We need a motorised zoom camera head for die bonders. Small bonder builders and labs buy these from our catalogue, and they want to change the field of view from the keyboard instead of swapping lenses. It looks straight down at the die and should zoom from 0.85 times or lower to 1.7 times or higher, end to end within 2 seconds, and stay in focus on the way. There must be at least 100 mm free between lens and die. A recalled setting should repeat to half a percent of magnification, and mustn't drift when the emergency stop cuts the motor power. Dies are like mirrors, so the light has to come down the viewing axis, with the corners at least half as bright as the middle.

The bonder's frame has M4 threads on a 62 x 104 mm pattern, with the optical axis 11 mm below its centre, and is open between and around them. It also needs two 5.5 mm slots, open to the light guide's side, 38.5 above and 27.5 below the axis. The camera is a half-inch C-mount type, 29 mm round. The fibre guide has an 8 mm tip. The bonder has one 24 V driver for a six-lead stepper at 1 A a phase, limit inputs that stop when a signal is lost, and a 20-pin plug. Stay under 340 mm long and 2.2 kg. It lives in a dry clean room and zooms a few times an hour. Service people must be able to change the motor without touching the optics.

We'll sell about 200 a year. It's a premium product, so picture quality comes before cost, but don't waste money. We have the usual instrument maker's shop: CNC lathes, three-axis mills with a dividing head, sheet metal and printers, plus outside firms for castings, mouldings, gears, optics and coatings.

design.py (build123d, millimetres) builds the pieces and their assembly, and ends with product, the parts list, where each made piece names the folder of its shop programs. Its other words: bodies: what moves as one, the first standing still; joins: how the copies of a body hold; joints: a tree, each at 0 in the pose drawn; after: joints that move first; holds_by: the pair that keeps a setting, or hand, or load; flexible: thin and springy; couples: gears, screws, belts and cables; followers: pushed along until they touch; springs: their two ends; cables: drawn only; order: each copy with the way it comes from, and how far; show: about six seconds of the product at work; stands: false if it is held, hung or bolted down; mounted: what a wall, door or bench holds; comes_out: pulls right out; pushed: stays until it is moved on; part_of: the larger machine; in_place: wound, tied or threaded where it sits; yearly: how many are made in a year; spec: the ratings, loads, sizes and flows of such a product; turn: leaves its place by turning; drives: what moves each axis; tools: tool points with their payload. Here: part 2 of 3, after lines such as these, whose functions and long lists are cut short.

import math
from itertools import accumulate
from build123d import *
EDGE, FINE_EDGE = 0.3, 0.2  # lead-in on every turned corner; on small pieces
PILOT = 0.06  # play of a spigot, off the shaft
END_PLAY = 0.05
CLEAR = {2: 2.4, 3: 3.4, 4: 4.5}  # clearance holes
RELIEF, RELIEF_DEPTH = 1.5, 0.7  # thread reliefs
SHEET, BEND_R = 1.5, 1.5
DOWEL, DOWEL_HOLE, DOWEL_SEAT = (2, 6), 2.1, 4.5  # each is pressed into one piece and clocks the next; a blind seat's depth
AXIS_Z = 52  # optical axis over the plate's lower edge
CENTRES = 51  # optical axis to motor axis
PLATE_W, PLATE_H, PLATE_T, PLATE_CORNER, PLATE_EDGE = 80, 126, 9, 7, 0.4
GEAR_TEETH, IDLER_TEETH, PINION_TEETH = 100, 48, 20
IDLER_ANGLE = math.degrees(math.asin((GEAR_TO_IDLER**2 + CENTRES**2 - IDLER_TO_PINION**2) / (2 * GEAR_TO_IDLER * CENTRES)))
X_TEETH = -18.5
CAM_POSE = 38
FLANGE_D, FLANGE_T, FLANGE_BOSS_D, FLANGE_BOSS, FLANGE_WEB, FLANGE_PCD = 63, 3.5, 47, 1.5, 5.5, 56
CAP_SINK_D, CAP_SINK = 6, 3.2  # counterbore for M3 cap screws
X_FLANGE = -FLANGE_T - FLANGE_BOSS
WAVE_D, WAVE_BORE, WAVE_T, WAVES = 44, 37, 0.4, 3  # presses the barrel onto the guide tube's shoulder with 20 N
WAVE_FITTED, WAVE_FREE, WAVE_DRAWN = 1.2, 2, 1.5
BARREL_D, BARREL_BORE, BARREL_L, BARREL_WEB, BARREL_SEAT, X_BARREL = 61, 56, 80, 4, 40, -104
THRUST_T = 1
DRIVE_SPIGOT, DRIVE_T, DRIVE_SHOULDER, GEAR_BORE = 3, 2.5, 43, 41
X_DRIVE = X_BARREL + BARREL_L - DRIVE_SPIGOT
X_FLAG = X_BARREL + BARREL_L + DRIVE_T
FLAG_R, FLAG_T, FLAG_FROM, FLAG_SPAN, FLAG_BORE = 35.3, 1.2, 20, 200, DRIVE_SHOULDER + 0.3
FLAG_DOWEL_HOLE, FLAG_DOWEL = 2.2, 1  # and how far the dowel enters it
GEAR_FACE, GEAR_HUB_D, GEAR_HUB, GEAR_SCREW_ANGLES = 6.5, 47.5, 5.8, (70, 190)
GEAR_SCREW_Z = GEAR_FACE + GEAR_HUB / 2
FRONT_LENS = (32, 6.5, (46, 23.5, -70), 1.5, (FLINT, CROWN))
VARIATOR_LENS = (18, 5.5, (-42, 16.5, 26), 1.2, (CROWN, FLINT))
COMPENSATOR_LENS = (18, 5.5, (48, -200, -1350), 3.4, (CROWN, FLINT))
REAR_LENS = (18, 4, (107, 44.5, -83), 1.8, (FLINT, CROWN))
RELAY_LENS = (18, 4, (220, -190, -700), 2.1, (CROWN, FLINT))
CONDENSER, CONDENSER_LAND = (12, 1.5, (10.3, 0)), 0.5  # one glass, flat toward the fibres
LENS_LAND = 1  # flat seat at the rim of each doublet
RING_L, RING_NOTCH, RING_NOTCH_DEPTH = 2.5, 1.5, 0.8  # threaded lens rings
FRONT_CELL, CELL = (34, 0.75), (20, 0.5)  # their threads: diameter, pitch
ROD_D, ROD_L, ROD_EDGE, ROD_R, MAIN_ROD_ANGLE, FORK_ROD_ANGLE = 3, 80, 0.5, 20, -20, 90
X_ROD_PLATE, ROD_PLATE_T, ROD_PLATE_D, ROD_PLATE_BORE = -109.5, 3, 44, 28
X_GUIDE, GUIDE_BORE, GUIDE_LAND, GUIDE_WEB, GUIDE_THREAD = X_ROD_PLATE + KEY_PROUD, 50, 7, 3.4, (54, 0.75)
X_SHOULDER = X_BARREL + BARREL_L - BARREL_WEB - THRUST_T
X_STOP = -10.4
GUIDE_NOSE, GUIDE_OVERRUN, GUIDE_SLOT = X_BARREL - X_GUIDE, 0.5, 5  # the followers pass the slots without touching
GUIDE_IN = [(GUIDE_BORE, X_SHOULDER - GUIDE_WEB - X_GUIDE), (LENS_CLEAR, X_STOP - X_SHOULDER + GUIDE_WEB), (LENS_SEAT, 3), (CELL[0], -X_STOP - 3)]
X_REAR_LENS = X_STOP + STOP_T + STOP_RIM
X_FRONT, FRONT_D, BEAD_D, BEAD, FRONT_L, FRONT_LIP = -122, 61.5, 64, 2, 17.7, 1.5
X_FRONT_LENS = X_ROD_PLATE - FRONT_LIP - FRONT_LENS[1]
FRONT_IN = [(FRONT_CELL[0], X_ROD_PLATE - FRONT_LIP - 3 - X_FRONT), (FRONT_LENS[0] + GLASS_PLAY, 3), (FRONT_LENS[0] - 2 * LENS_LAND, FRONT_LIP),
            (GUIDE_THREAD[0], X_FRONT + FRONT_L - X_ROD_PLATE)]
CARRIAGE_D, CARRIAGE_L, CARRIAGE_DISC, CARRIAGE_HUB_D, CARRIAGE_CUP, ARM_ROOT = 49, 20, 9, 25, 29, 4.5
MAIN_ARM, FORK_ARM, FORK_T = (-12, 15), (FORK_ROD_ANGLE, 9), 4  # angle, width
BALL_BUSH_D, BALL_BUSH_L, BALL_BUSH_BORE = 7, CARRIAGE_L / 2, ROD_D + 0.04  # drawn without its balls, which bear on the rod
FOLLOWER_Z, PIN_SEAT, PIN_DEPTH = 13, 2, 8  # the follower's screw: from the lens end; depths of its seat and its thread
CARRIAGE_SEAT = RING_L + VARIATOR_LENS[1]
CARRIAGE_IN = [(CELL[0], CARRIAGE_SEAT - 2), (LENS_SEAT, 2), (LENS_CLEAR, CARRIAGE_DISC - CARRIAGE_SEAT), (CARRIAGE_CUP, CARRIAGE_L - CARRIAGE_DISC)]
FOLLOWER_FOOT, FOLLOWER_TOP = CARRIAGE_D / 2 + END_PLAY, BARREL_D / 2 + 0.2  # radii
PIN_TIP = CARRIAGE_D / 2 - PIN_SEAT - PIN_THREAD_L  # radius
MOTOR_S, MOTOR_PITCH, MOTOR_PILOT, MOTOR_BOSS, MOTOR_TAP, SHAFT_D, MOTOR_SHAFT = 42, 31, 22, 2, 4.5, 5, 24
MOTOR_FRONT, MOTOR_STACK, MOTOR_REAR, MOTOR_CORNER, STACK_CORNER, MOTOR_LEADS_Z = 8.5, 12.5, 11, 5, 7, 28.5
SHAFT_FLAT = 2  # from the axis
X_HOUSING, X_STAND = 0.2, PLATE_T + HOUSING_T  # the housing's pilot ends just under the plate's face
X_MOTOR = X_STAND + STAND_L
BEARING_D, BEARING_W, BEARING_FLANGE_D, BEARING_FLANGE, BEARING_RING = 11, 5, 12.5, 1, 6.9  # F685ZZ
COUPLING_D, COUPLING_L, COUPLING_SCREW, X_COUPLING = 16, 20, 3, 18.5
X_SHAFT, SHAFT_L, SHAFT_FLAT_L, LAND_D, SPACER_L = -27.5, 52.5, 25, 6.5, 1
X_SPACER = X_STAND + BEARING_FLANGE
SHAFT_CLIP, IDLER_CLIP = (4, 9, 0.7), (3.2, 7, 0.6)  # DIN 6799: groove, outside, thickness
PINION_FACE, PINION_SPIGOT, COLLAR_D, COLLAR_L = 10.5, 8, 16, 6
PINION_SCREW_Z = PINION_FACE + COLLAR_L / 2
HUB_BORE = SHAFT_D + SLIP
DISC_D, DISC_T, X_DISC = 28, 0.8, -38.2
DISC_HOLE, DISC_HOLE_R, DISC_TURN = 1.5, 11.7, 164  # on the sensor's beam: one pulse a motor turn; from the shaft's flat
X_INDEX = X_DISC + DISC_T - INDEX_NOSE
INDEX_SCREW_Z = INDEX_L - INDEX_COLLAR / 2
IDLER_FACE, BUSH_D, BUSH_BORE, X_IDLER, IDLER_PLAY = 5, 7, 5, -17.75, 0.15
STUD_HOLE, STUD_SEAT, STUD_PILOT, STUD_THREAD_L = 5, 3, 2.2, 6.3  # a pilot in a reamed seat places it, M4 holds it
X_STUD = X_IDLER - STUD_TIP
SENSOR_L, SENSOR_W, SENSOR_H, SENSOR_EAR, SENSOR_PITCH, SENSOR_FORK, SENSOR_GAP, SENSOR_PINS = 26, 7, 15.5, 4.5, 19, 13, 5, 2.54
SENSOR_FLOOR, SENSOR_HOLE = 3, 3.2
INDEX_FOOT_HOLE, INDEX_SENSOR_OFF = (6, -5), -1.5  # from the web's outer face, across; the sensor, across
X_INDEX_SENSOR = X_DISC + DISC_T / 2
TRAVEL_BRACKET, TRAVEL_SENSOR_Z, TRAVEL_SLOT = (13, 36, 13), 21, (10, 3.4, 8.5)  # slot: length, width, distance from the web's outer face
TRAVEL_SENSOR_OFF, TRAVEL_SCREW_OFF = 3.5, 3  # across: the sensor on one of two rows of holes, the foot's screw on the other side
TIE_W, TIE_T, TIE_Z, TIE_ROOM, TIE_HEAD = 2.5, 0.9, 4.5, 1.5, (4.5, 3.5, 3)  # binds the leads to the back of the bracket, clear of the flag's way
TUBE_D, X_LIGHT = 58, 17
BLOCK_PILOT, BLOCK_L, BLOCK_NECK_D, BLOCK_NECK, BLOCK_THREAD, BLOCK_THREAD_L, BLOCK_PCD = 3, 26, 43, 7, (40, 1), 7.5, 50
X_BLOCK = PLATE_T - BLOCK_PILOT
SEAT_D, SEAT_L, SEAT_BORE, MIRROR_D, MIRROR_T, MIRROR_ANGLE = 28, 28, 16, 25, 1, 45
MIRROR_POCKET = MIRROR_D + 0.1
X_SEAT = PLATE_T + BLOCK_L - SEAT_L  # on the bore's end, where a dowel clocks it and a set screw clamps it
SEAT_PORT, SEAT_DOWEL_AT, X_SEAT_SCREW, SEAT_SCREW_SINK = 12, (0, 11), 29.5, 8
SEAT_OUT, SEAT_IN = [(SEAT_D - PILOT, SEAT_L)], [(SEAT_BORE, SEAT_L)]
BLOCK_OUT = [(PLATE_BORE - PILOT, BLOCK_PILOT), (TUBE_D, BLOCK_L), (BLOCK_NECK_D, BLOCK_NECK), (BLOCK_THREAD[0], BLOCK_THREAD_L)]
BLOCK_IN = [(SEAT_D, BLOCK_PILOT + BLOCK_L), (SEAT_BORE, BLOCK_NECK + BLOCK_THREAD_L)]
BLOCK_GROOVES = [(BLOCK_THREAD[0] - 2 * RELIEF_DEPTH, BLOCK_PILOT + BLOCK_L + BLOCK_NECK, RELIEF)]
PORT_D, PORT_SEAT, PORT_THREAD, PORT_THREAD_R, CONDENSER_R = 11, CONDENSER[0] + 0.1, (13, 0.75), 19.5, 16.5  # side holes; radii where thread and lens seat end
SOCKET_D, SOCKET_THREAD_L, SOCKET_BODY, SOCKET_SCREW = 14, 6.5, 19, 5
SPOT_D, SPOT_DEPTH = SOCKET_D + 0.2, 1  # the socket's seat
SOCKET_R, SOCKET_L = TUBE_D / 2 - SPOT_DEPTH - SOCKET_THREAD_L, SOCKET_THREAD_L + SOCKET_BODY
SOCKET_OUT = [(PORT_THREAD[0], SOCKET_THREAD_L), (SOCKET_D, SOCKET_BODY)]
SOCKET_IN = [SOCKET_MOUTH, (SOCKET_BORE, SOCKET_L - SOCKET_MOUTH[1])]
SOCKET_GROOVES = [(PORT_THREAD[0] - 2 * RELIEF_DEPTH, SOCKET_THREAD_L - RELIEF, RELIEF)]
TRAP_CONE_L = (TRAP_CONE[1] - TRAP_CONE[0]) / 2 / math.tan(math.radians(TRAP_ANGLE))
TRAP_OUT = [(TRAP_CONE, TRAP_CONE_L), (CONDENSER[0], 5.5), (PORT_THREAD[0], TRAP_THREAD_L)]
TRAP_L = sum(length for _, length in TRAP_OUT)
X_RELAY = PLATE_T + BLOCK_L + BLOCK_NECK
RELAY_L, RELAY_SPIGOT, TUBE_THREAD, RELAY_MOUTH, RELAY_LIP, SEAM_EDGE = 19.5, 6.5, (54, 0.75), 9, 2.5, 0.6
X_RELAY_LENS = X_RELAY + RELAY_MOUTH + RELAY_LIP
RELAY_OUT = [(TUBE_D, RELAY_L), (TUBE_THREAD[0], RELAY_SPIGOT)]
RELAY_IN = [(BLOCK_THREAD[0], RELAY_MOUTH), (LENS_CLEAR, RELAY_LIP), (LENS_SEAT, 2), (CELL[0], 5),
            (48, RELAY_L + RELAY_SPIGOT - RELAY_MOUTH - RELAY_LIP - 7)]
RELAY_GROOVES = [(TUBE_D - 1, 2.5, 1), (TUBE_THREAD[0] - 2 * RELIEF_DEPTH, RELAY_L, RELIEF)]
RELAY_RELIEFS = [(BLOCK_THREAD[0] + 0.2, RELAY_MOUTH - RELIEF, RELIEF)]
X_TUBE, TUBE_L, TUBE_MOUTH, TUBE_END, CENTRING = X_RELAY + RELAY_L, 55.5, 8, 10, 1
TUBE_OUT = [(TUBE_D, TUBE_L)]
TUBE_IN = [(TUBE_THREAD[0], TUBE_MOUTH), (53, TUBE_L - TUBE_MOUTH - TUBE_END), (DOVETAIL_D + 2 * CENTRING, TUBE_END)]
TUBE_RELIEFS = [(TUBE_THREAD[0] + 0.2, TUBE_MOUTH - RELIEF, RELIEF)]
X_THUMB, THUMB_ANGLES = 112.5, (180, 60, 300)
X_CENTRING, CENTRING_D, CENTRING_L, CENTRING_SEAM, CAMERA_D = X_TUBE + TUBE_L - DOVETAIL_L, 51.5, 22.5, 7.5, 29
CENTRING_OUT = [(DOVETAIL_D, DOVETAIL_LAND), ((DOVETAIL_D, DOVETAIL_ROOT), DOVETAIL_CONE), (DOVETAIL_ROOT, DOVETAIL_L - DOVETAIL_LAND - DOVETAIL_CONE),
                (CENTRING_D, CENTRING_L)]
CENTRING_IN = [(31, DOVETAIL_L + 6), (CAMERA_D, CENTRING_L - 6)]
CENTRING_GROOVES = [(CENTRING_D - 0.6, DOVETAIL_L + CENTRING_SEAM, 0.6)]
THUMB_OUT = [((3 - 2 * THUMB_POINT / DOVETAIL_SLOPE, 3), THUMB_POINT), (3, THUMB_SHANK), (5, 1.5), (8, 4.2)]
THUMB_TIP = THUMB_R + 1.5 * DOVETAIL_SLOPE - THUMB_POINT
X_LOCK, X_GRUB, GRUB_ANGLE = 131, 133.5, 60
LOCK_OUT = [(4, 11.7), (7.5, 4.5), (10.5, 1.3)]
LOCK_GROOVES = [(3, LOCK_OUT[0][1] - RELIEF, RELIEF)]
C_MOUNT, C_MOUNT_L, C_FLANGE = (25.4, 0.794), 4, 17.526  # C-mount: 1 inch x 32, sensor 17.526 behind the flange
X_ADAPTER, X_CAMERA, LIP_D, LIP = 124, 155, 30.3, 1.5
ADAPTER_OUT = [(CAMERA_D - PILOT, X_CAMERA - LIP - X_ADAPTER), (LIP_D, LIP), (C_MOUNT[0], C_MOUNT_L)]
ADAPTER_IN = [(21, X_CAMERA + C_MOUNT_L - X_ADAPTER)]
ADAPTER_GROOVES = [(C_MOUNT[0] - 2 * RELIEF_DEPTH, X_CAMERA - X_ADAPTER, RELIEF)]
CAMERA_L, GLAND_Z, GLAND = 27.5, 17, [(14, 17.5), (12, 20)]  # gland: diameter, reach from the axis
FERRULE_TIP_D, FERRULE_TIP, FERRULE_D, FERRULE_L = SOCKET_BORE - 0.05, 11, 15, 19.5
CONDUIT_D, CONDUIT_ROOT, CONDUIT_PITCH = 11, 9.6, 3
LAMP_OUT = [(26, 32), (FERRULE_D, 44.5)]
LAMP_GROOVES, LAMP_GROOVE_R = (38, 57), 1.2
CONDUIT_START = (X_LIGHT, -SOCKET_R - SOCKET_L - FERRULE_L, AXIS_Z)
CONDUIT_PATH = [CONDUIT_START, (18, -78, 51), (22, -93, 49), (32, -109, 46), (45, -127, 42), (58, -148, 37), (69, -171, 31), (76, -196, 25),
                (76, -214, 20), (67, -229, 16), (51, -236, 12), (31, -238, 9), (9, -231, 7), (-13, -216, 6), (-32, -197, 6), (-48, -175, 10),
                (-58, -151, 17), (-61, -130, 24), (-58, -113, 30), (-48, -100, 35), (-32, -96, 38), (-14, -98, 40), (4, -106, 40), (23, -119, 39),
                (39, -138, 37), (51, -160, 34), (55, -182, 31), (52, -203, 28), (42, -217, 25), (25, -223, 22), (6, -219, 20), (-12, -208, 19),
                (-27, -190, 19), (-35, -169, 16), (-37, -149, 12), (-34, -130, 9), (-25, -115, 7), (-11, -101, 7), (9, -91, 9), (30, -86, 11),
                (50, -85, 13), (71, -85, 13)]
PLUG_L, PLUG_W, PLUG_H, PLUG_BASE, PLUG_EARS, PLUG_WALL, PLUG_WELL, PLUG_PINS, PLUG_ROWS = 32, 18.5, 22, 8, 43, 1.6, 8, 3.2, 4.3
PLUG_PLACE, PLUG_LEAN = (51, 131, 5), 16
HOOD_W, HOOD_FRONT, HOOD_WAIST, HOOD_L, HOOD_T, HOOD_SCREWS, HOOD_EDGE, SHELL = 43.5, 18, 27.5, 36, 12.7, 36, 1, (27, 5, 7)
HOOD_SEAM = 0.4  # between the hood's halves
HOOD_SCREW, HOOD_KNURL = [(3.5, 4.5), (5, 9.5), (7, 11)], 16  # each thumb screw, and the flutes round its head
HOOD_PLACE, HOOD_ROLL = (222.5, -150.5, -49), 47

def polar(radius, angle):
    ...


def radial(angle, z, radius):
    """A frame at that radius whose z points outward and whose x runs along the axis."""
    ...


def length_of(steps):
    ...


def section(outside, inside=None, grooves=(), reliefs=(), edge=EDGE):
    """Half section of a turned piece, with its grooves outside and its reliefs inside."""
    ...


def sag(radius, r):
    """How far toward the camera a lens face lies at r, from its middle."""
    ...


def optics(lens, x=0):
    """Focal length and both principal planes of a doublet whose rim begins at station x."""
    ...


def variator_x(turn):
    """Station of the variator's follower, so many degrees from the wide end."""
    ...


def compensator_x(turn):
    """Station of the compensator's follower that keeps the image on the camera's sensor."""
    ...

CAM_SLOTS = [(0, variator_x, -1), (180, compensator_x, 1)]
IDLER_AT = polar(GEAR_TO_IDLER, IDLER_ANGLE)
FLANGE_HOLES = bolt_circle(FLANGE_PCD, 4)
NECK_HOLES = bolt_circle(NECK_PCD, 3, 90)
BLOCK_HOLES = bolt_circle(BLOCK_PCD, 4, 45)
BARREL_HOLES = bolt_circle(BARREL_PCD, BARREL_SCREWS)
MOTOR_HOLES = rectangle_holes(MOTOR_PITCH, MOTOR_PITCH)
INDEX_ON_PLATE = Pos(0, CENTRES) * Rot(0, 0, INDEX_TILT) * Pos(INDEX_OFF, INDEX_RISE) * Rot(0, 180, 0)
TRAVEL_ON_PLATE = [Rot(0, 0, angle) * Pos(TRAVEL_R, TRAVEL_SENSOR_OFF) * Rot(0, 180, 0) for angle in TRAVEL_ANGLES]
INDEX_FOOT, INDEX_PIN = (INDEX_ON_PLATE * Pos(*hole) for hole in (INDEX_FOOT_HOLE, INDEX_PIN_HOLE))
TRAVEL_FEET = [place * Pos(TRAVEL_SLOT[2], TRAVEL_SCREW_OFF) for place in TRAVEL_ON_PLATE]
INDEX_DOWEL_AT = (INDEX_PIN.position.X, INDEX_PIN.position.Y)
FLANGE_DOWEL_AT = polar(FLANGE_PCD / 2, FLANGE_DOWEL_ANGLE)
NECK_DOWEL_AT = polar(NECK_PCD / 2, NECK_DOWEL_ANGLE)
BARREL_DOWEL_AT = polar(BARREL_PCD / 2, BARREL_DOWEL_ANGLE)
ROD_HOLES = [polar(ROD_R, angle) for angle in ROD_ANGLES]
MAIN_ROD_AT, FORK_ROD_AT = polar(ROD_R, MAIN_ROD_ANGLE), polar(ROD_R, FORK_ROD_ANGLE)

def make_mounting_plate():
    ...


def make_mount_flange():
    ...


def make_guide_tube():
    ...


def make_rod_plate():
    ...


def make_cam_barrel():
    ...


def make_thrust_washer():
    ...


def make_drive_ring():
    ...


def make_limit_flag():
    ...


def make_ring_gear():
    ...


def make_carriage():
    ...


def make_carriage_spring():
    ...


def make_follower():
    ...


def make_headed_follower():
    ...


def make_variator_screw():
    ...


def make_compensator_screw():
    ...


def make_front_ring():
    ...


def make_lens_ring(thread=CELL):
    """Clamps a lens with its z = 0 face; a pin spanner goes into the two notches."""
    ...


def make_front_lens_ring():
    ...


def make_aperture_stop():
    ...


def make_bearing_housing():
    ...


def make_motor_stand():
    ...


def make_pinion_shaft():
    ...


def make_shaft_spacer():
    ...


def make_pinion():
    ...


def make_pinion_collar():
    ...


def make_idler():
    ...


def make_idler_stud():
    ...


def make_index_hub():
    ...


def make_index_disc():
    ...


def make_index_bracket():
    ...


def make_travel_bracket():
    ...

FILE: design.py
# ---------------------------------------------------------------- made pieces: light and camera end
def make_light_block():
    with BuildPart() as block:
        revolve(section(BLOCK_OUT, BLOCK_IN, BLOCK_GROOVES))
        with Locations(*[(*at, BLOCK_PILOT + BLOCK_L) for at in BLOCK_HOLES]):
            CounterBoreHole(CLEAR[3] / 2, CAP_SINK_D / 2, CAP_SINK, BLOCK_L)
        with Locations(*[radial(angle, X_LIGHT - X_BLOCK, TUBE_D / 2) for angle in (0, 180)]):  # trap and socket
            CounterBoreHole(PORT_D / 2, PORT_SEAT / 2, TUBE_D / 2 - CONDENSER_R, TUBE_D / 2)
            Hole(PORT_THREAD[0] / 2, TUBE_D / 2 - PORT_THREAD_R)
        with Locations(radial(180, X_LIGHT - X_BLOCK, TUBE_D / 2)):
            Hole(SPOT_D / 2, SPOT_DEPTH)
        with Locations(radial(0, X_SEAT_SCREW - X_BLOCK, TUBE_D / 2)):
            CounterBoreHole(3 / 2, CLEAR[3] / 2, SEAT_SCREW_SINK, TUBE_D / 2)  # M3
        with Locations(SEAT_DOWEL_AT):
            Hole(DOWEL_HOLE / 2)
    return block.part


MIRROR_ON_SEAT = Pos(0, 0, X_LIGHT - X_SEAT) * Rot(0, MIRROR_ANGLE, 0)  # its coated face; the light comes from -x and leaves toward -z


def make_mirror_seat():
    with BuildPart() as seat:
        revolve(section(SEAT_OUT, SEAT_IN))
        split(bisect_by=Plane(MIRROR_ON_SEAT), keep=Keep.TOP)
        with Locations(MIRROR_ON_SEAT * Rot(180, 0, 0)):
            Hole(MIRROR_POCKET / 2, MIRROR_T)
        with Locations(radial(0, X_LIGHT - X_SEAT, SEAT_D / 2)):
            Hole(SEAT_PORT / 2, (SEAT_D - SEAT_BORE) / 2 + 3)
        with Locations((*SEAT_DOWEL_AT, SEAT_L)):
            Hole(DOWEL[0] / 2, DOWEL_SEAT)
    return seat.part


def make_light_trap():
    with BuildPart() as trap:
        revolve(section(TRAP_OUT, edge=FINE_EDGE))
        with Locations((0, 0, TRAP_L)):
            Box(PORT_THREAD[0] + 2, RING_NOTCH, 2 * RING_NOTCH_DEPTH, mode=Mode.SUBTRACT)
    return trap.part


def make_light_socket():
    with BuildPart() as socket:
        revolve(section(SOCKET_OUT, SOCKET_IN, SOCKET_GROOVES, edge=FINE_EDGE))
        with Locations(radial(0, SOCKET_L - SOCKET_SCREW, SOCKET_D / 2)):
            Hole(3 / 2, SOCKET_D / 2)  # M3
    return socket.part


def make_relay_housing():
    with BuildPart() as housing:
        revolve(section(RELAY_OUT, RELAY_IN, RELAY_GROOVES, RELAY_RELIEFS, SEAM_EDGE))
    return housing.part


def make_rear_tube():
    with BuildPart() as tube:
        revolve(section(TUBE_OUT, TUBE_IN, reliefs=TUBE_RELIEFS, edge=SEAM_EDGE))
        with Locations(*[radial(angle, X_THUMB - X_TUBE, TUBE_D / 2) for angle in THUMB_ANGLES]):
            Hole(3 / 2, TUBE_END)  # M3
    return tube.part


def make_centring_collar():
    with BuildPart() as collar:
        revolve(section(CENTRING_OUT, CENTRING_IN, CENTRING_GROOVES))
        for angle, x, thread in ((0, X_LOCK, 4), (GRUB_ANGLE, X_GRUB, 3)):
            with Locations(radial(angle, x - X_CENTRING, CENTRING_D / 2)):
                Hole(thread / 2, CENTRING_D / 2)
    return collar.part


def make_thumb_screw():
    with BuildPart() as screw:
        revolve(section(THUMB_OUT))
    return screw.part


def make_lock_screw():
    with BuildPart() as screw:
        revolve(section(LOCK_OUT, grooves=LOCK_GROOVES))
    return screw.part


def make_camera_adapter():
    with BuildPart() as adapter:
        revolve(section(ADAPTER_OUT, ADAPTER_IN, ADAPTER_GROOVES))
    return adapter.part


# ---------------------------------------------------------------- bought pieces
PAN_HEADS = {2: (4, 1.6), 3: (5.6, 2.4)}  # ISO 7045: across, high
SEMS_WASHERS = [(7, 0.5), (5.6, 0.8)]  # plain and spring washer, captive
SEMS_T = length_of(SEMS_WASHERS)


def make_pan_screw(d, length, washers=()):
    """z = 0 is the face that bears on the work: the head's, or that of the lowest captive washer."""
    (across, high), z = PAN_HEADS[d], length_of(washers)
    with BuildPart() as screw:
        if washers:
            revolve(section(washers, edge=0.15))
        with BuildSketch(Plane.XY.offset(z)):
            Circle(across / 2)
        extrude(amount=high)
        fillet(screw.edges().sort_by(Axis.Z)[-1], high / 2)
        with BuildSketch(Plane.XY.offset(z + high)):
            Rectangle(d, d / 5)
            Rectangle(d / 5, d)
        extrude(amount=-high / 2, mode=Mode.SUBTRACT)
        Cylinder(d / 2, length - z, align=(Align.CENTER, Align.CENTER, Align.MAX))
    return screw.part


def make_cap_screw(length):
    with BuildPart() as screw:
        Cylinder(5.5 / 2, 3, align=(Align.CENTER, Align.CENTER, Align.MIN))
        Cylinder(3 / 2, length, align=(Align.CENTER, Align.CENTER, Align.MAX))
        with BuildSketch(Plane.XY.offset(3)):
            RegularPolygon(2.5 / 2, 6, major_radius=False)
        extrude(amount=-1.6, mode=Mode.SUBTRACT)
    return screw.part


def make_set_screw(length):
    with BuildPart() as screw:
        Cylinder(3 / 2, length, align=(Align.CENTER, Align.CENTER, Align.MAX))
        chamfer(screw.edges().sort_by(Axis.Z)[0], 0.35)
        with BuildSketch():
            RegularPolygon(1.5 / 2, 6, major_radius=False)
        extrude(amount=-1.2, mode=Mode.SUBTRACT)
    return screw.part


def make_e_clip(groove, outside, thickness):
    with BuildPart() as clip:
        with BuildSketch():
            Circle(outside / 2)
            Circle(groove / 2, mode=Mode.SUBTRACT)
            Rectangle(outside, 0.85 * groove, align=(Align.MIN, Align.CENTER), mode=Mode.SUBTRACT)
        extrude(amount=thickness)
    return clip.part


def make_sleeve(outside, inside, edge=0.15):
    with BuildPart() as sleeve:
        revolve(section(outside, inside, edge=edge))
    return sleeve.part


def make_wave_washer():
    """One open turn of strip, waved about z = 0."""
    corners = ((WAVE_BORE, -1), (WAVE_D, -1), (WAVE_D, 1), (WAVE_BORE, 1))
    rings = [Wire.make_polygon([(*polar(d / 2, angle), polar((WAVE_DRAWN - WAVE_T) / 2, WAVES * angle)[1] + side * WAVE_T / 2) for d, side in corners])
             for angle in range(5, 360, 10)]
    with BuildPart() as washer:
        add(Solid.make_loft(rings))
    return washer.part


def make_pin(size, edge):
    with BuildPart() as pin:
        revolve(section([size], edge=edge))
    return pin.part


def make_lens(lens, land=LENS_LAND):
    """A doublet's two glasses are one solid."""
    d, rim, radii = lens[:3]
    clear = d / 2 - land
    with BuildPart() as glass:
        with BuildSketch(Plane.XZ):
            with BuildLine():
                poles = []
                for radius, z in ((radii[0], 0), (radii[-1], rim)):
                    face = [(r, z + sag(radius, r) - sag(radius, clear)) for r in (0, clear / 2, clear)]
                    ThreePointArc(*face) if radius else Line(face[0], face[-1])
                    poles.append(face[0])
                Line(*poles)
                Polyline((clear, 0), (d / 2, 0), (d / 2, rim), (clear, rim))
            make_face()
        revolve()
    return glass.part


def make_half_mirror():
    with BuildPart() as mirror_glass:
        Cylinder(MIRROR_D / 2, MIRROR_T, align=(Align.CENTER, Align.CENTER, Align.MIN))
    return mirror_glass.part


def make_motor_caps():
    """The flange's face is z = 0; the shaft points to -z."""
    with BuildPart() as caps:
        for z, length in ((0, MOTOR_FRONT), (MOTOR_FRONT + MOTOR_STACK, MOTOR_REAR)):
            with BuildSketch(Plane.XY.offset(z)):
                RectangleRounded(MOTOR_S, MOTOR_S, MOTOR_CORNER)
            extrude(amount=length)
        back = caps.faces().sort_by(Axis.Z)[-1]
        chamfer(back.edges(), 0.6)
        Cylinder(MOTOR_PILOT / 2, MOTOR_BOSS, align=(Align.CENTER, Align.CENTER, Align.MAX))
        with Locations(Pos(0, 0, -MOTOR_BOSS) * Rot(180, 0, 0)):
            Hole(SHAFT_D / 2 + 0.1, MOTOR_BOSS + MOTOR_FRONT - 1)
        with Locations(*[Pos(*at) * Rot(180, 0, 0) for at in MOTOR_HOLES]):
            Hole(3 / 2, MOTOR_TAP)
        with Locations(*[(*at, back.center().Z) for at in MOTOR_HOLES]):
            Hole(2.8, 1.2)  # the tie screws' heads lie here
    return caps.part


def make_motor_stator():
    with BuildPart() as stator:
        with BuildSketch(Plane.XY.offset(MOTOR_FRONT)) as lamination:
            Rectangle(MOTOR_S, MOTOR_S)
            chamfer(lamination.vertices(), STACK_CORNER)
        extrude(amount=MOTOR_STACK)
    return stator.part


def make_motor_shaft():
    with BuildPart() as shaft:
        with Locations((0, 0, -MOTOR_SHAFT)):
            Cylinder(SHAFT_D / 2, MOTOR_SHAFT + MOTOR_FRONT - 1.2, align=(Align.CENTER, Align.CENTER, Align.MIN))
        chamfer(shaft.edges().sort_by(Axis.Z)[0], EDGE)
    return shaft.part


def make_motor_lead_bush():
    with BuildPart() as bush:
        with BuildSketch(radial(180, MOTOR_LEADS_Z, MOTOR_S / 2)):
            RectangleRounded(4, 11, 1)
        extrude(amount=3)
    return bush.part


def make_coupling():
    with BuildPart() as coupling:
        revolve(section([(COUPLING_D, COUPLING_L)], [(HUB_BORE, COUPLING_L)]))
        for k in range(4):  # slits from either side in turn
            with Locations(Rot(0, 0, 180 * k) * Pos(0, -4.5, COUPLING_L / 2 + (k - 1.5) * 1.6)):
                Box(COUPLING_D, COUPLING_D, 0.5, align=(Align.CENTER, Align.MIN, Align.CENTER), mode=Mode.SUBTRACT)
        with Locations(*[radial(90, z, COUPLING_D / 2) for z in (COUPLING_SCREW, COUPLING_L - COUPLING_SCREW)]):
            Hole(3 / 2, COUPLING_D / 2)
    return coupling.part


def make_photo_sensor():
    """Two ears, and two arms with the beam between them. Screwed down on z = 0; its terminals point to +y."""
    with BuildPart() as sensor:
        with BuildSketch(Plane.XZ) as side:
            Rectangle(SENSOR_L, SENSOR_EAR, align=(Align.CENTER, Align.MIN))
            Rectangle(SENSOR_FORK, SENSOR_H, align=(Align.CENTER, Align.MIN))
            with Locations((0, SENSOR_FLOOR)):
                Rectangle(SENSOR_GAP, SENSOR_H, align=(Align.CENTER, Align.MIN), mode=Mode.SUBTRACT)
            chamfer(side.vertices().group_by(Axis.Y)[-1], 0.5)
        extrude(amount=SENSOR_W / 2, both=True)
        with BuildSketch(), Locations((0, SENSOR_W / 2)), GridLocations(SENSOR_PITCH, 0, 2, 1):
            SlotCenterToCenter(SENSOR_W, SENSOR_HOLE, rotation=90)
        extrude(amount=SENSOR_EAR, mode=Mode.SUBTRACT)
        with Locations((0, SENSOR_W / 2, SENSOR_EAR / 2)):
            with GridLocations(SENSOR_PINS, 0, 4, 1):
                Box(1, 3, 0.5, align=(Align.CENTER, Align.MIN, Align.CENTER))
    return sensor.part


def make_cable_tie():
    """Round a travel bracket's web and the leads behind it."""
    width, thickness = TRAVEL_BRACKET[0], SHEET + TIE_ROOM
    with BuildPart() as tie:
        with BuildSketch(Plane.XY.offset(TIE_Z)):
            with Locations((SHEET - thickness / 2, 0)):
                RectangleRounded(thickness + 2 * TIE_T, width + 2 * TIE_T, TIE_T)
                Rectangle(thickness, width, mode=Mode.SUBTRACT)
        extrude(amount=TIE_W)
        with Locations((SHEET - thickness / 2, -width / 2, TIE_Z)):
            Box(*TIE_HEAD, align=(Align.CENTER, Align.MAX, Align.MIN))
    return tie.part


def make_camera():
    with BuildPart() as camera:
        Cylinder(CAMERA_D / 2, CAMERA_L, align=(Align.CENTER, Align.CENTER, Align.MIN))
        fillet(camera.edges().sort_by(Axis.Z)[-1], 1.5)
        for d, reach in GLAND:
            with Locations(radial(180, GLAND_Z, 0)):
                Cylinder(d / 2, reach, align=(Align.CENTER, Align.CENTER, Align.MIN))
        with Locations(Rot(180, 0, 0)):
            CounterBoreHole(16 / 2, C_MOUNT[0] / 2, C_MOUNT_L + 1, C_FLANGE)
        with Locations(radial(90, 2.5, CAMERA_D / 2)):
            Hole(1.3, 0.6)  # case screw
    return camera.part


def make_head_ferrule():
    with BuildPart() as ferrule:
        revolve(section([(FERRULE_TIP_D, FERRULE_TIP), (FERRULE_D, FERRULE_L)]))
    return ferrule.part


def make_lamp_ferrule():
    with BuildPart() as ferrule:
        revolve(section(LAMP_OUT, edge=0.8))
        with Locations(*[(0, 0, z) for z in LAMP_GROOVES]):
            Torus(FERRULE_D / 2, LAMP_GROOVE_R, mode=Mode.SUBTRACT)
        with Locations(radial(130, 5, LAMP_OUT[0][0] / 2)):
            Hole(1.5, 1.5)  # its set screw
    return ferrule.part


def make_conduit():
    """Ribbed armour round the fibres, from the head ferrule at the origin to the lamp ferrule."""
    chords = [0, *accumulate(map(math.dist, CONDUIT_PATH, CONDUIT_PATH[1:]))]
    path = Edge.make_spline([Vector(p) - Vector(CONDUIT_START) for p in CONDUIT_PATH], tangents=[(0, -1, 0), (1, 0, 0)], parameters=chords, scale=False)
    ribs, rings = round(path.length / CONDUIT_PITCH), []
    for at, d in [(rib + part, d) for rib in range(ribs) for part, d in ((0, CONDUIT_ROOT), (0.25, CONDUIT_D), (0.75, CONDUIT_D))] + [(ribs, CONDUIT_ROOT)]:
        along = path % (at / ribs)
        rings.append(Wire.make_circle(d / 2, Plane(path @ (at / ribs), x_dir=along.cross(Vector(0, 0, 1)), z_dir=along)))
    with BuildPart() as conduit:
        add(Solid.make_loft(rings, ruled=True), clean=False)
    return conduit.part

PLUG_CONTACTS = [(row * PLUG_ROWS, (k - (count - 1) / 2) * PLUG_PINS) for row, count in ((-1, 7), (0, 6), (1, 7)) for k in range(count)]


def make_harness_plug():
    with BuildPart() as plug:
        for length, height in ((PLUG_EARS, PLUG_BASE), (PLUG_L, PLUG_H)):
            with BuildSketch():
                RectangleRounded(PLUG_W, length, 1.5)
            extrude(amount=height)
        with Locations((0, 0, PLUG_H)):
            Box(PLUG_W - 2 * PLUG_WALL, PLUG_L - 4 * PLUG_WALL, 2 * PLUG_WELL, mode=Mode.SUBTRACT)
            with GridLocations(0, PLUG_L + 3, 1, 2):
                CounterBoreHole(1.3, 3.5, PLUG_H - PLUG_BASE)
        with Locations((0, PLUG_L / 2 - 2 * PLUG_WALL, PLUG_H - PLUG_WELL / 2)):
            Box(2.5, 4, PLUG_WELL)  # key
    return plug.part


def make_harness_pins():
    with BuildPart() as pins:
        with Locations(*[(*at, PLUG_H - PLUG_WELL) for at in PLUG_CONTACTS]):
            Box(0.9, 1.4, PLUG_WELL - 2, align=(Align.CENTER, Align.CENTER, Align.MIN))
    return pins.part


def make_camera_plug_hood():
    """Its mating face is y = 0, the cable leaves toward -y."""
    side = [(HOOD_W / 2, 0), (HOOD_W / 2, -HOOD_FRONT), (HOOD_WAIST / 2 + 2, -HOOD_FRONT), (HOOD_WAIST / 2, -HOOD_FRONT - 3), (HOOD_WAIST / 2, -HOOD_L)]
    with BuildPart() as hood:
        with BuildSketch() as outline:
            Polygon(*[(-x, y) for x, y in side], *reversed(side), align=None)
        extrude(amount=HOOD_T / 2, both=True)
        chamfer(hood.edges().filter_by(Plane.XY), HOOD_EDGE)
        with Locations((0, -4, HOOD_T / 2), (0, -4, -HOOD_T / 2)):
            Box(HOOD_W, 0.8, 1, mode=Mode.SUBTRACT)
        with BuildSketch():
            add(outline.sketch)
            offset(amount=-HOOD_SEAM, kind=Kind.INTERSECTION, mode=Mode.SUBTRACT)
        extrude(amount=HOOD_SEAM / 2, both=True, mode=Mode.SUBTRACT)
    return hood.part


def make_plug_screw():
    (d, head), length = HOOD_SCREW[-1], length_of(HOOD_SCREW)
    with BuildPart() as screw:
        revolve(section(HOOD_SCREW))
        with BuildSketch(Plane.XY.offset(length)):
            with PolarLocations(d / 2, HOOD_KNURL):
                Rectangle(0.45, 0.45, rotation=45)
        extrude(amount=-head, mode=Mode.SUBTRACT)
        with Locations((0, 0, length)):
            Hole(d / 2 - 1.2, 0.5)
            Box(d, 0.8, 2.4, mode=Mode.SUBTRACT)
    return screw.part


def make_camera_plug_metal():
    screw = make_plug_screw()
    with BuildPart() as metal:
        with BuildSketch(Plane.XZ):
            RectangleRounded(SHELL[0], SHELL[2], 2)
            RectangleRounded(SHELL[0] - 1.2, SHELL[2] - 1.2, 1.4, mode=Mode.SUBTRACT)
        extrude(amount=-SHELL[1])
        with Locations(*[Pos(side * HOOD_SCREWS / 2, -HOOD_FRONT) * Rot(90, 0, 0) for side in (-1, 1)]):
            add(screw)
    return metal.part


# ---------------------------------------------------------------- places in the product
ON_AXIS = Plane((0, 0, AXIS_Z), x_dir=(0, 1, 0), z_dir=(1, 0, 0)).location
ON_MOTOR = ON_AXIS * Pos(0, CENTRES)
ON_IDLER = ON_AXIS * Pos(*IDLER_AT)
FLIP = Rot(180, 0, 0)


def station(x, turn=0, frame=ON_AXIS):
    return frame * Pos(0, 0, x) * Rot(0, 0, turn)


# The teeth stand in mesh: the ring gear points a tooth at the idler, and the rest follows.
IDLER_TURN = IDLER_ANGLE + 180 + 180 / IDLER_TEETH
TO_PINION = math.degrees(math.atan2(CENTRES - IDLER_AT[1], -IDLER_AT[0]))
SHAFT_TURN = (TO_PINION + 180 + 180 / PINION_TEETH + (TO_PINION - IDLER_TURN) * IDLER_TEETH / PINION_TEETH) % (360 / PINION_TEETH)
SHAFT_TURN += 3 * 360 / PINION_TEETH  # whole teeth, to bring the set screws up

X_VARIATOR, X_COMPENSATOR = variator_x(CAM_POSE), compensator_x(CAM_POSE)
VARIATOR = station(X_VARIATOR - FOLLOWER_Z)
COMPENSATOR = station(X_COMPENSATOR + FOLLOWER_Z) * Rot(0, 180, 0)
SPRING = VARIATOR * Pos(*FORK_ROD_AT, FORK_T)
SOCKET = ON_AXIS * radial(180, X_LIGHT, SOCKET_R) * Rot(0, 0, -90)
INDEX_SENSOR = ON_AXIS * INDEX_ON_PLATE * Pos(0, INDEX_SENSOR_OFF) * radial(0, -X_INDEX_SENSOR, SHEET) * Rot(0, 0, 180)
TRAVEL_BRACKETS = [ON_AXIS * place for place in TRAVEL_ON_PLATE]
TRAVEL_SENSORS = [place * Pos(0, -TRAVEL_SENSOR_OFF) * radial(0, TRAVEL_SENSOR_Z, SHEET) * Rot(0, 0, 180) for place in TRAVEL_BRACKETS]
PLUG = Pos(*PLUG_PLACE[:2], polar(PLUG_W / 2, PLUG_LEAN)[1]) * Rot(0, 0, PLUG_PLACE[2]) * Rot(0, -PLUG_LEAN, 0)
HOOD_Z = polar(HOOD_W / 2, HOOD_ROLL)[1] + polar(HOOD_T / 2 - HOOD_EDGE, HOOD_ROLL)[0]
HOOD = Pos(*HOOD_PLACE[:2], HOOD_Z) * Rot(0, 0, HOOD_PLACE[2]) * Rot(0, -HOOD_ROLL, 0)

if __name__ == "__main__":
    carriage, lens_ring, thrust_washer = make_carriage(), make_lens_ring(), make_thrust_washer()
    travel_bracket, photo_sensor, cable_tie = make_travel_bracket(), make_photo_sensor(), make_cable_tie()
    dowel, guide_rod = make_pin(DOWEL, FINE_EDGE), make_pin((ROD_D, ROD_L), ROD_EDGE)
    outer_ring = make_sleeve([(BEARING_FLANGE_D, BEARING_FLANGE), (BEARING_D, BEARING_W - BEARING_FLANGE)], [(BEARING_RING + 0.2, BEARING_W)])
    inner_ring = make_sleeve([(BEARING_RING, BEARING_W)], [(SHAFT_D, BEARING_W)])
    ball_bush = make_sleeve([(BALL_BUSH_D, BALL_BUSH_L)], [(BALL_BUSH_BORE, BALL_BUSH_L)])
    bearings = [station(X_HOUSING - BEARING_FLANGE, 0, ON_MOTOR), station(X_SPACER, 0, ON_MOTOR) * FLIP]
    short_set, set_screw = make_set_screw(3), make_set_screw(5)
    short_screw, barrel_screw, sensor_screw = make_pan_screw(3, 6), make_pan_screw(2, 8), make_cap_screw(6)
    flange_screw, stand_screw = make_pan_screw(3, 12, SEMS_WASHERS), make_pan_screw(3, 60, SEMS_WASHERS)
    neck_screw, block_screw, thumb_screw = make_cap_screw(8), make_cap_screw(30), make_thumb_screw()
    shaft_frame, gear_frame = station(0, SHAFT_TURN, ON_MOTOR), station(X_TEETH, IDLER_ANGLE)
    seat_frame = station(X_SEAT)
    assembly = Compound(children=[
        ON_AXIS * make_mounting_plate(),  # Mounting plate-1
        station(X_FLANGE) * make_mount_flange(),  # Mount flange-1
        *[ON_AXIS * Pos(*at, -FLANGE_T) * FLIP * flange_screw for at in FLANGE_HOLES],  # Flange screw
        *[ON_AXIS * Pos(*at, x) * dowel for at, x in ((INDEX_DOWEL_AT, -SHEET), (FLANGE_DOWEL_AT, -DOWEL[1] / 2), (NECK_DOWEL_AT, -DOWEL[1] / 2))],  # Dowel
        station(X_GUIDE) * make_guide_tube(),  # Guide tube-1
        station(X_ROD_PLATE) * make_rod_plate(),  # Rod plate-1
        *[ON_AXIS * Pos(*at, X_ROD_PLATE) * guide_rod for at in ROD_HOLES],  # Guide rod
        *[ON_AXIS * Pos(*at, FLANGE_WEB - CAP_SINK) * neck_screw for at in NECK_HOLES],  # Neck screw
        station(X_STOP) * make_aperture_stop(),  # Aperture stop-1
        station(X_REAR_LENS) * make_lens(REAR_LENS),  # Rear lens-1
        station(X_FRONT) * make_front_ring(),  # Front ring-1
        station(X_FRONT_LENS) * make_lens(FRONT_LENS),  # Front lens-1
        station(X_FRONT_LENS) * FLIP * make_front_lens_ring(),  # Front lens ring-1
        station(X_BARREL) * make_cam_barrel(),  # Cam barrel-1
        *[station(x) * thrust_washer for x in (X_SHOULDER, X_FLANGE - THRUST_T)],  # Thrust washer
        station(X_FLANGE + WAVE_FITTED / 2) * make_wave_washer(),  # Wave washer-1
        station(X_DRIVE) * make_drive_ring(),  # Drive ring-1
        station(X_FLAG) * make_limit_flag(),  # Limit flag-1
        ON_AXIS * Pos(*BARREL_DOWEL_AT, X_FLAG + FLAG_DOWEL - DOWEL[1]) * dowel,  # Dowel-4
        *[ON_AXIS * Pos(*at, X_FLAG + FLAG_T) * barrel_screw for at in BARREL_HOLES],  # Barrel screw
        gear_frame * make_ring_gear(),  # Ring gear-1
        *[gear_frame * radial(angle, GEAR_SCREW_Z, (GEAR_BORE - PILOT) / 2 + 3) * short_set for angle in GEAR_SCREW_ANGLES],  # Short set screw
        *[place * carriage for place in (VARIATOR, COMPENSATOR)],  # Carriage
        *[place * Pos(0, 0, RING_L) * FLIP * lens_ring for place in (VARIATOR, COMPENSATOR)],  # Lens ring
        VARIATOR * Pos(0, 0, RING_L) * make_lens(VARIATOR_LENS),  # Variator lens-1
        station(X_COMPENSATOR + FOLLOWER_Z - CARRIAGE_SEAT) * make_lens(COMPENSATOR_LENS),  # Compensator lens-1
        station(X_REAR_LENS + REAR_LENS[1]) * lens_ring,  # Lens ring-3
        *[place * Pos(*MAIN_ROD_AT, z) * ball_bush for place in (VARIATOR, COMPENSATOR) for z in (0, BALL_BUSH_L)],  # Ball bush
        SPRING * make_carriage_spring(),  # Carriage spring-1
        ON_AXIS * radial(0, X_VARIATOR, FOLLOWER_FOOT) * make_headed_follower(),  # Headed follower-1
        ON_AXIS * radial(0, X_VARIATOR, PIN_TIP) * make_variator_screw(),  # Variator screw-1
        ON_AXIS * radial(180, X_COMPENSATOR, FOLLOWER_FOOT) * make_follower(),  # Follower-1
        ON_AXIS * radial(180, X_COMPENSATOR, PIN_TIP) * make_compensator_screw(),  # Compensator screw-1
        station(X_HOUSING, 0, ON_MOTOR) * make_bearing_housing(),  # Bearing housing-1
        *[place * outer_ring for place in bearings],  # Bearing outer ring
        *[place * inner_ring for place in bearings],  # Bearing inner ring
        station(X_SHAFT, 0, shaft_frame) * make_pinion_shaft(),  # Pinion shaft-1
        station(X_SPACER, 0, shaft_frame) * make_shaft_spacer(),  # Shaft spacer-1
        station(X_SPACER + SPACER_L, -90, ON_MOTOR) * make_e_clip(*SHAFT_CLIP),  # Shaft clip-1
        station(X_COUPLING, 0, ON_MOTOR) * make_coupling(),  # Coupling-1
        *[ON_MOTOR * radial(90, X_COUPLING + z, SHAFT_D / 2 + 5) * set_screw for z in (COUPLING_SCREW, COUPLING_L - COUPLING_SCREW)],  # Set screw
        station(X_STAND, 0, ON_MOTOR) * make_motor_stand(),  # Motor stand-1
        station(X_MOTOR, 0, ON_MOTOR) * make_motor_caps(),  # Motor caps-1
        station(X_MOTOR, 0, ON_MOTOR) * make_motor_stator(),  # Motor stator-1
        station(X_MOTOR, 0, ON_MOTOR) * make_motor_shaft(),  # Motor shaft-1
        station(X_MOTOR, 0, ON_MOTOR) * make_motor_lead_bush(),  # Motor lead bush-1
        *[ON_MOTOR * Pos(*at) * FLIP * stand_screw for at in MOTOR_HOLES],  # Stand screw
        station(X_TEETH, 0, shaft_frame) * make_pinion(),  # Pinion-1
        station(X_TEETH + PINION_FACE, 0, shaft_frame) * make_pinion_collar(),  # Pinion collar-1
        *[shaft_frame * radial(0, x, SHAFT_FLAT + 5) * set_screw for x in (X_TEETH + PINION_SCREW_Z, X_INDEX + INDEX_SCREW_Z)],  # Set screw
        station(X_STUD, 0, ON_IDLER) * make_idler_stud(),  # Idler stud-1
        station(X_IDLER, IDLER_TURN, ON_IDLER) * make_idler(),  # Idler-1
        station(X_IDLER, 0, ON_IDLER) * make_sleeve([(BUSH_D, IDLER_FACE)], [(BUSH_BORE, IDLER_FACE)], FINE_EDGE),  # Idler bush-1
        station(X_IDLER - END_PLAY - IDLER_CLIP[2], 180, ON_IDLER) * make_e_clip(*IDLER_CLIP),  # Idler clip-1
        station(X_INDEX, 0, shaft_frame) * make_index_hub(),  # Index hub-1
        station(X_DISC, DISC_TURN, shaft_frame) * make_index_disc(),  # Index disc-1
        station(X_DISC, 0, ON_MOTOR) * FLIP * make_pan_screw(3, 8, SEMS_WASHERS),  # Disc screw-1
        ON_AXIS * INDEX_ON_PLATE * make_index_bracket(),  # Index bracket-1
        ON_AXIS * INDEX_FOOT * Pos(0, 0, SHEET) * short_screw,  # Short screw-1
        *[place * photo_sensor for place in (INDEX_SENSOR, *TRAVEL_SENSORS)],  # Photo sensor
        *[INDEX_SENSOR * Pos(side * SENSOR_PITCH / 2, 0, SENSOR_EAR) * short_screw for side in (-1, 1)],  # Short screw
        *[place * Pos(side * SENSOR_PITCH / 2, 0, SENSOR_EAR) * sensor_screw for place in TRAVEL_SENSORS for side in (-1, 1)],  # Sensor screw
        *[place * travel_bracket for place in TRAVEL_BRACKETS],  # Travel bracket
        *[ON_AXIS * foot * Pos(0, 0, SHEET) * sensor_screw for foot in TRAVEL_FEET],  # Sensor screw
        *[place * cable_tie for place in TRAVEL_BRACKETS],  # Cable tie
        station(X_BLOCK) * make_light_block(),  # Light block-1
        *[ON_AXIS * Pos(*at, PLATE_T + BLOCK_L - CAP_SINK) * block_screw for at in BLOCK_HOLES],  # Block screw
        seat_frame * make_mirror_seat(),  # Mirror seat-1
        seat_frame * MIRROR_ON_SEAT * make_half_mirror(),  # Half mirror-1
        seat_frame * Pos(*SEAT_DOWEL_AT, SEAT_L - DOWEL[1] / 2) * dowel,  # Dowel-5
        ON_AXIS * radial(0, X_SEAT_SCREW, SEAT_OUT[0][0] / 2 + 5) * set_screw,  # Set screw-5
        ON_AXIS * radial(0, X_LIGHT, CONDENSER_R - TRAP_CONE_L) * make_light_trap(),  # Light trap-1
        ON_AXIS * radial(180, X_LIGHT, CONDENSER_R) * make_lens(CONDENSER, CONDENSER_LAND),  # Condenser-1
        SOCKET * make_light_socket(),  # Light socket-1
        SOCKET * radial(0, SOCKET_L - SOCKET_SCREW, FERRULE_TIP_D / 2 + 3) * short_set,  # Short set screw-3
        SOCKET * Pos(0, 0, SOCKET_L - FERRULE_TIP) * make_head_ferrule(),  # Head ferrule-1
        Pos(*CONDUIT_START) * make_conduit(),  # Light guide-1
        Pos(*CONDUIT_PATH[-1]) * Plane.YZ.location * make_lamp_ferrule(),  # Lamp ferrule-1
        station(X_RELAY) * make_relay_housing(),  # Relay housing-1
        station(X_RELAY_LENS) * make_lens(RELAY_LENS),  # Relay lens-1
        station(X_RELAY_LENS + RELAY_LENS[1]) * lens_ring,  # Lens ring-4
        station(X_TUBE) * make_rear_tube(),  # Rear tube-1
        station(X_CENTRING) * make_centring_collar(),  # Centring collar-1
        *[ON_AXIS * radial(angle, X_THUMB, THUMB_TIP) * thumb_screw for angle in THUMB_ANGLES],  # Thumb screw
        station(X_ADAPTER) * make_camera_adapter(),  # Camera adapter-1
        ON_AXIS * radial(0, X_LOCK, (CAMERA_D - PILOT) / 2) * make_lock_screw(),  # Lock screw-1
        ON_AXIS * radial(GRUB_ANGLE, X_GRUB, (CAMERA_D - PILOT) / 2 + 10) * make_set_screw(10),  # Long set screw-1
        station(X_CAMERA) * make_camera(),  # Camera-1
        HOOD * make_camera_plug_hood(),  # Camera plug-1
        HOOD * make_camera_plug_metal(),  # Camera plug metal-1
        PLUG * make_harness_plug(),  # Harness plug-1
        PLUG * make_harness_pins(),  # Harness pins-1
    ])


# ---------------------------------------------------------------- wiring
def point(place, x=0, y=0, z=0):
    return tuple((place * Pos(x, y, z)).position)


def cable(d, finish, points, first_on="frame"):
    """A cable that runs smoothly through its points."""
    near = [(points[max(k - 1, 0)], points[min(k + 1, len(points) - 1)]) for k in range(len(points))]
    return {"d": d, "finish": finish,
            "through": [["frame" if k else first_on, list(p), list((Vector(b) - Vector(a)).normalized())] for k, (p, (a, b)) in enumerate(zip(points, near))]}


def beside(points, k, count, radius):
    """The way of the k-th of count wires inside a sleeve, from the top round."""
    way = []
    for j, p in enumerate(points):
        along = (Vector(points[min(j + 1, len(points) - 1)]) - Vector(points[max(j - 1, 0)])).normalized()
        way.append(point(Plane(p, x_dir=along.cross(Vector(0, 0, 1)), z_dir=along).location, *polar(radius, 360 * k / count - 90)))
    return way


WIRE = 1.5
MOTOR_SLEEVE = [(54, -10, 130), (54, 11, 130), (57, 31, 126), (64, 52, 118), (75, 74, 107)]
INDEX_SLEEVE = [(-22, 1, 134), (-18, 9, 136), (-15, 21, 135), (-13, 34, 130), (-10, 48, 122), (-2, 60, 115), (15, 70, 106), (35, 77, 98), (57, 82, 92)]
LIMIT_SLEEVE = [(44, 65, 21), (62, 75, 25), (83, 82, 34), (103, 85, 48), (118, 87, 62), (126, 89, 76), (122, 94, 90)]
TRUNK = [(101, 105, 88), (105, 120, 80), (102, 132, 68), (94, 137, 54), (84, 133, 38), (76, 130, 24), (67, 128, 15), point(PLUG, PLUG_W / 2, -5, 6)]
LIMIT_WAY = [(38, 60, 20), *LIMIT_SLEEVE, (109, 97, 94), *TRUNK]
CAMERA_CABLE = [point(station(X_CAMERA) * radial(180, GLAND_Z, GLAND[-1][1])), (171.5, -26, 52), (171, -39, 50), (178, -62, 40), (193, -89, 24), (212, -118, 10), (226, -146, 3),
                (225, -172, 3), (234, -215, 3), (253, -245, 3), (258, -279, 3), (240, -305, 3), (208, -310, 3), (178, -300, 3), (152, -275, 3), (135, -249, 3),
                (126, -219, 3), (132, -196, 3), (151, -180, 3), (177, -174, 3), (200, -175, 3), (221, -164, 6), (239, -146, 9), (266, -128, 4), (281, -104, 3), (275, -84, 5),
                (251, -76, 8), (222, -86, 13), (207, -108, 16), (216, -129, 9), (230, -148, 8), (232, -183, 12), (246, -208, 11), (264, -243, 5),
                (271, -275, 3), (265, -303, 3), (246, -324, 3), (209, -332, 3), (174, -315, 4), (146, -280, 12), (133, -244, 21), (137, -219, 22),
                (150, -191, 25), (168, -172, 30), (196, -158, 30), (232, -143, 33), (270, -128, 26), (297, -103, 18), (296, -85, 15), (278, -79, 14),
                (256, -89, 14), (238, -111, 14), (231, -140, 13), (226, -171, 11), (221, -198, 9), (222, -228, 10), (218, -251, 12), (200, -264, 13),
                (172, -265, 14), (147, -254, 12), (131, -235, 10), (126, -211, 10), (129, -187, 12), (142, -168, 16), (162, -146, 26), (178, -123, 38),
                (181, -106, 44), (173, -88, 46), (161, -67, 42), (162, -48, 24), (178, -53, 6), (199, -77, 3), (217, -100, 3), (235, -126, 3), (245, -149, 3),
                (249, -188, 3), (247, -216, 4), (234, -235, 9), (218, -252, 4), (190, -268, 4), (155, -269, 8), (134, -259, 10), (119, -237, 14),
                (118, -215, 20), (131, -198, 24), (158, -193, 17), point(HOOD, 0, -HOOD_L - 12), point(HOOD, 0, -HOOD_L)]
CAMERA_BOOTS = [(CAMERA_CABLE[:2], "camera"), (CAMERA_CABLE[-2:], "frame")]
MOTOR_LOOPS = {"white": [(85, -29, 108), (85, -25, 120), (77, -18, 127), (65, -17, 130)], "orange": [(82, -30, 108), (78, -27, 120), (72, -20, 128), (63, -16, 131)],
               "blue": [(83, -29, 111), (77, -24, 123), (67, -21, 129), (58, -17, 131)], "red": [(79, -31, 105), (71, -30, 114), (65, -24, 125), (58, -17, 128)],
               "yellow": [(78, -32, 103), (69, -31, 112), (66, -24, 123), (61, -17, 128)], "black": [(80, -29, 106), (73, -27, 116), (67, -23, 125), (59, -16, 126)]}
SENSOR_LEADS = {"yellow": 2, "red": 0, "blue": 3}  # every sensor's terminals are plus, L, output, minus
TRAVEL_WAYS = ([(-2, 43, 82), (5, 46, 74), (14, 50, 54), (26, 55, 31)], [(-3, 8, 2), (-3, 15, 4), (-3, 36, 9), (4, 45, 14), (22, 53, 18)])  # round the plate's edge


def terminal(sensor, k, out=0):
    return point(sensor, (k - 1.5) * SENSOR_PINS, SENSOR_W / 2 + 3 + out, SENSOR_EAR / 2)


def wires():
    runs = [cable(6, "black rubber", CAMERA_CABLE, "camera"), *[cable(7, "black rubber", boot, on) for boot, on in CAMERA_BOOTS],
            cable(8, "black plastic", MOTOR_SLEEVE), cable(6, "black plastic", INDEX_SLEEVE),
            cable(7.5, "black plastic", LIMIT_SLEEVE), cable(10, "black plastic", TRUNK)]
    for k, (colour, loop) in enumerate(MOTOR_LOOPS.items()):
        start = point(station(X_MOTOR, 0, ON_MOTOR), -MOTOR_S / 2 - 3, (k - 2.5) * WIRE, MOTOR_LEADS_Z)
        runs.append(cable(WIRE, f"{colour} plastic", [start, *loop, *beside([*MOTOR_SLEEVE, (87, 90, 97), *TRUNK], k, 6, 2.2)]))
    for k, (colour, pin) in enumerate(SENSOR_LEADS.items()):
        boot = [terminal(INDEX_SENSOR, pin), terminal(INDEX_SENSOR, pin, 3), (-34 + k, -2 + 2 * k, 132), (-29, -3 + 1.5 * k, 133)]
        runs.append(cable(2.4, "black rubber", boot))
        runs.append(cable(WIRE, f"{colour} plastic", [*boot, *beside([*INDEX_SLEEVE, (77, 89, 88), (92, 95, 88), *TRUNK], k, 3, 1.2)]))
        for j, (bracket, sensor, way) in enumerate(zip(TRAVEL_BRACKETS, TRAVEL_SENSORS, TRAVEL_WAYS)):
            boot, z, y = [terminal(sensor, pin), terminal(sensor, pin, 4)], TRAVEL_SENSOR_Z - (pin - 1.5) * SENSOR_PINS, 4.5 - pin * WIRE
            behind = [point(bracket, *at) for at in ((SHEET / 2, 10.5, z), (-2, 7, z - 1), (-WIRE / 2, y, TIE_Z + 2 * TIE_W), (-WIRE / 2, y, TIE_Z))]
            runs.append(cable(2.4, "black rubber", boot))
            runs.append(cable(WIRE, f"{colour} plastic", [*boot, *behind, *beside(way, k, 3, 1), *beside(LIMIT_WAY, k + 3 * j, 6, 2.2)]))
    tele = TRAVEL_SENSORS[1]  # L bridged to plus makes it conduct when lit
    runs.append(cable(0.6, "tin", [terminal(tele, 0, -2), point(tele, -SENSOR_PINS, SENSOR_W / 2 + 1, SENSOR_EAR / 2 + 1), terminal(tele, 1, -2)]))
    return runs


# ---------------------------------------------------------------- the product
ALUMINIUM, STAINLESS, BRASS, STEEL = "aluminium 6061-T6", "stainless steel 303", "brass C360", "steel DC01"
ALLOY_STEEL, SPRING_STEEL = "alloy steel 42CrMo4", "spring steel"
BLACK, NICKEL = "black anodised", "nickel"
MOTOR = "NEMA 17 stepper motor Sanyo Denki 103H546-0440, 42 x 32, unipolar, 1.8 degrees, 1 A, 3.15 V, 0.147 N m"
BEARING = "flanged ball bearing F685ZZ 5 x 11 x 5, clearance MC5"
LIGHT_GUIDE = "fibre light guide 1 m in ribbed conduit, tip 8, lamp ferrule 15"
HARNESS_PLUG = "rectangular connector plug, 20 pins, 125 V 3 A"
CAMERA_PLUG = "half-pitch ribbon connector plug, 36 pins, hood with two thumb screws"
MOTOR_TORQUE, GEAR_EFFICIENCY, RATIO = 0.147, 0.9, GEAR_TEETH / PINION_TEETH
PEAK = MOTOR_TORQUE * RATIO * GEAR_EFFICIENCY
RATED = PEAK / 2  # a stepper runs on half its holding torque
FRONT, REAR, UP = [-1, 0, 0], [1, 0, 0], [0, 0, 1]


def thread(male, size, z0, z1, place=Pos()):
    return {"male": male, "d": size[0], "pitch": size[1], "from": point(place, z=z0), "to": point(place, z=z1)}


def made(name, material, finish, *threads):
    return {name: {"folder": name.lower().replace(" ", "_"), "material": material, "finish": finish, **({"threads": list(threads)} if threads else {})}}


def bought(name, what, material=None, finish=None, grams=None, *threads):
    told = {"bought": what, "material": material, "finish": finish, "grams": grams, "threads": list(threads)}
    return {name: {word: value for word, value in told.items() if value}}


def doublet(lens):
    return f"cemented achromatic doublet {lens[0]} mm, f {optics(lens)[0]:.0f} mm, coated, ground to order by an optics maker"


def copies(name, *numbers):
    return [f"{name}-{n}" for n in numbers]


def outward(place):
    return list(place.z_axis.direction)


def put(what, way=None, travel=20):
    return {"put": [what] if isinstance(what, str) else what, **({"from": way, "travel": travel} if way else {})}


def group(name, *steps):
    return {"group": name, "steps": list(steps)}


def around(angle):
    return [0, *polar(1, angle)]


M2, M3, M4 = (2, 0.4), (3, 0.5), (4, 0.7)
CARRIAGES = dict(zip(("variator", "compensator"), CAM_SLOTS))
CLAMP_SCREWS = {"lock screw": (0, X_LOCK, M4), "grub screw": (GRUB_ANGLE, X_GRUB, M3)}
product = {
    "name": "Motorised zoom camera head",
    "yearly": 200,
    "part_of": "die bonder",
    "stands": False,
    "mounted": ["Mounting plate-1"],
    "pieces": {
        **made("Mounting plate", ALUMINIUM, BLACK, thread(False, M4, STUD_SEAT, PLATE_T, Pos(*IDLER_AT))),
        **made("Mount flange", ALUMINIUM, BLACK),
        **made("Guide tube", ALUMINIUM, BLACK, thread(True, GUIDE_THREAD, 0, GUIDE_NOSE - RELIEF), thread(False, CELL, -X_GUIDE, -X_GUIDE - GUIDE_IN[-1][1])),
        **made("Rod plate", ALUMINIUM, BLACK),
        **made("Aperture stop", ALUMINIUM, BLACK),
        **made("Front ring", ALUMINIUM, BLACK, thread(False, FRONT_CELL, 0, FRONT_IN[0][1]), thread(False, GUIDE_THREAD, FRONT_L, X_ROD_PLATE - X_FRONT + RELIEF)),
        **made("Front lens ring", ALUMINIUM, BLACK, thread(True, FRONT_CELL, 0, RING_L)),
        **made("Lens ring", ALUMINIUM, BLACK, thread(True, CELL, 0, RING_L)),
        **made("Cam barrel", ALUMINIUM, "polished aluminium"),  # clear anodised, like the ring gear
        **made("Thrust washer", "PTFE", "white plastic"),
        **made("Drive ring", ALUMINIUM, BLACK),
        **made("Limit flag", STEEL, "blackened steel"),
        **made("Ring gear", ALUMINIUM, "aluminium"),

        **made("Carriage", ALUMINIUM, BLACK, thread(False, CELL, 0, CARRIAGE_IN[0][1]),
               thread(False, M2, -PIN_SEAT, 1 - PIN_DEPTH, radial(0, FOLLOWER_Z, CARRIAGE_D / 2))),
        **made("Carriage spring", SPRING_STEEL, "steel"),
        **made("Headed follower", BRASS, NICKEL),
        **made("Follower", BRASS, NICKEL),
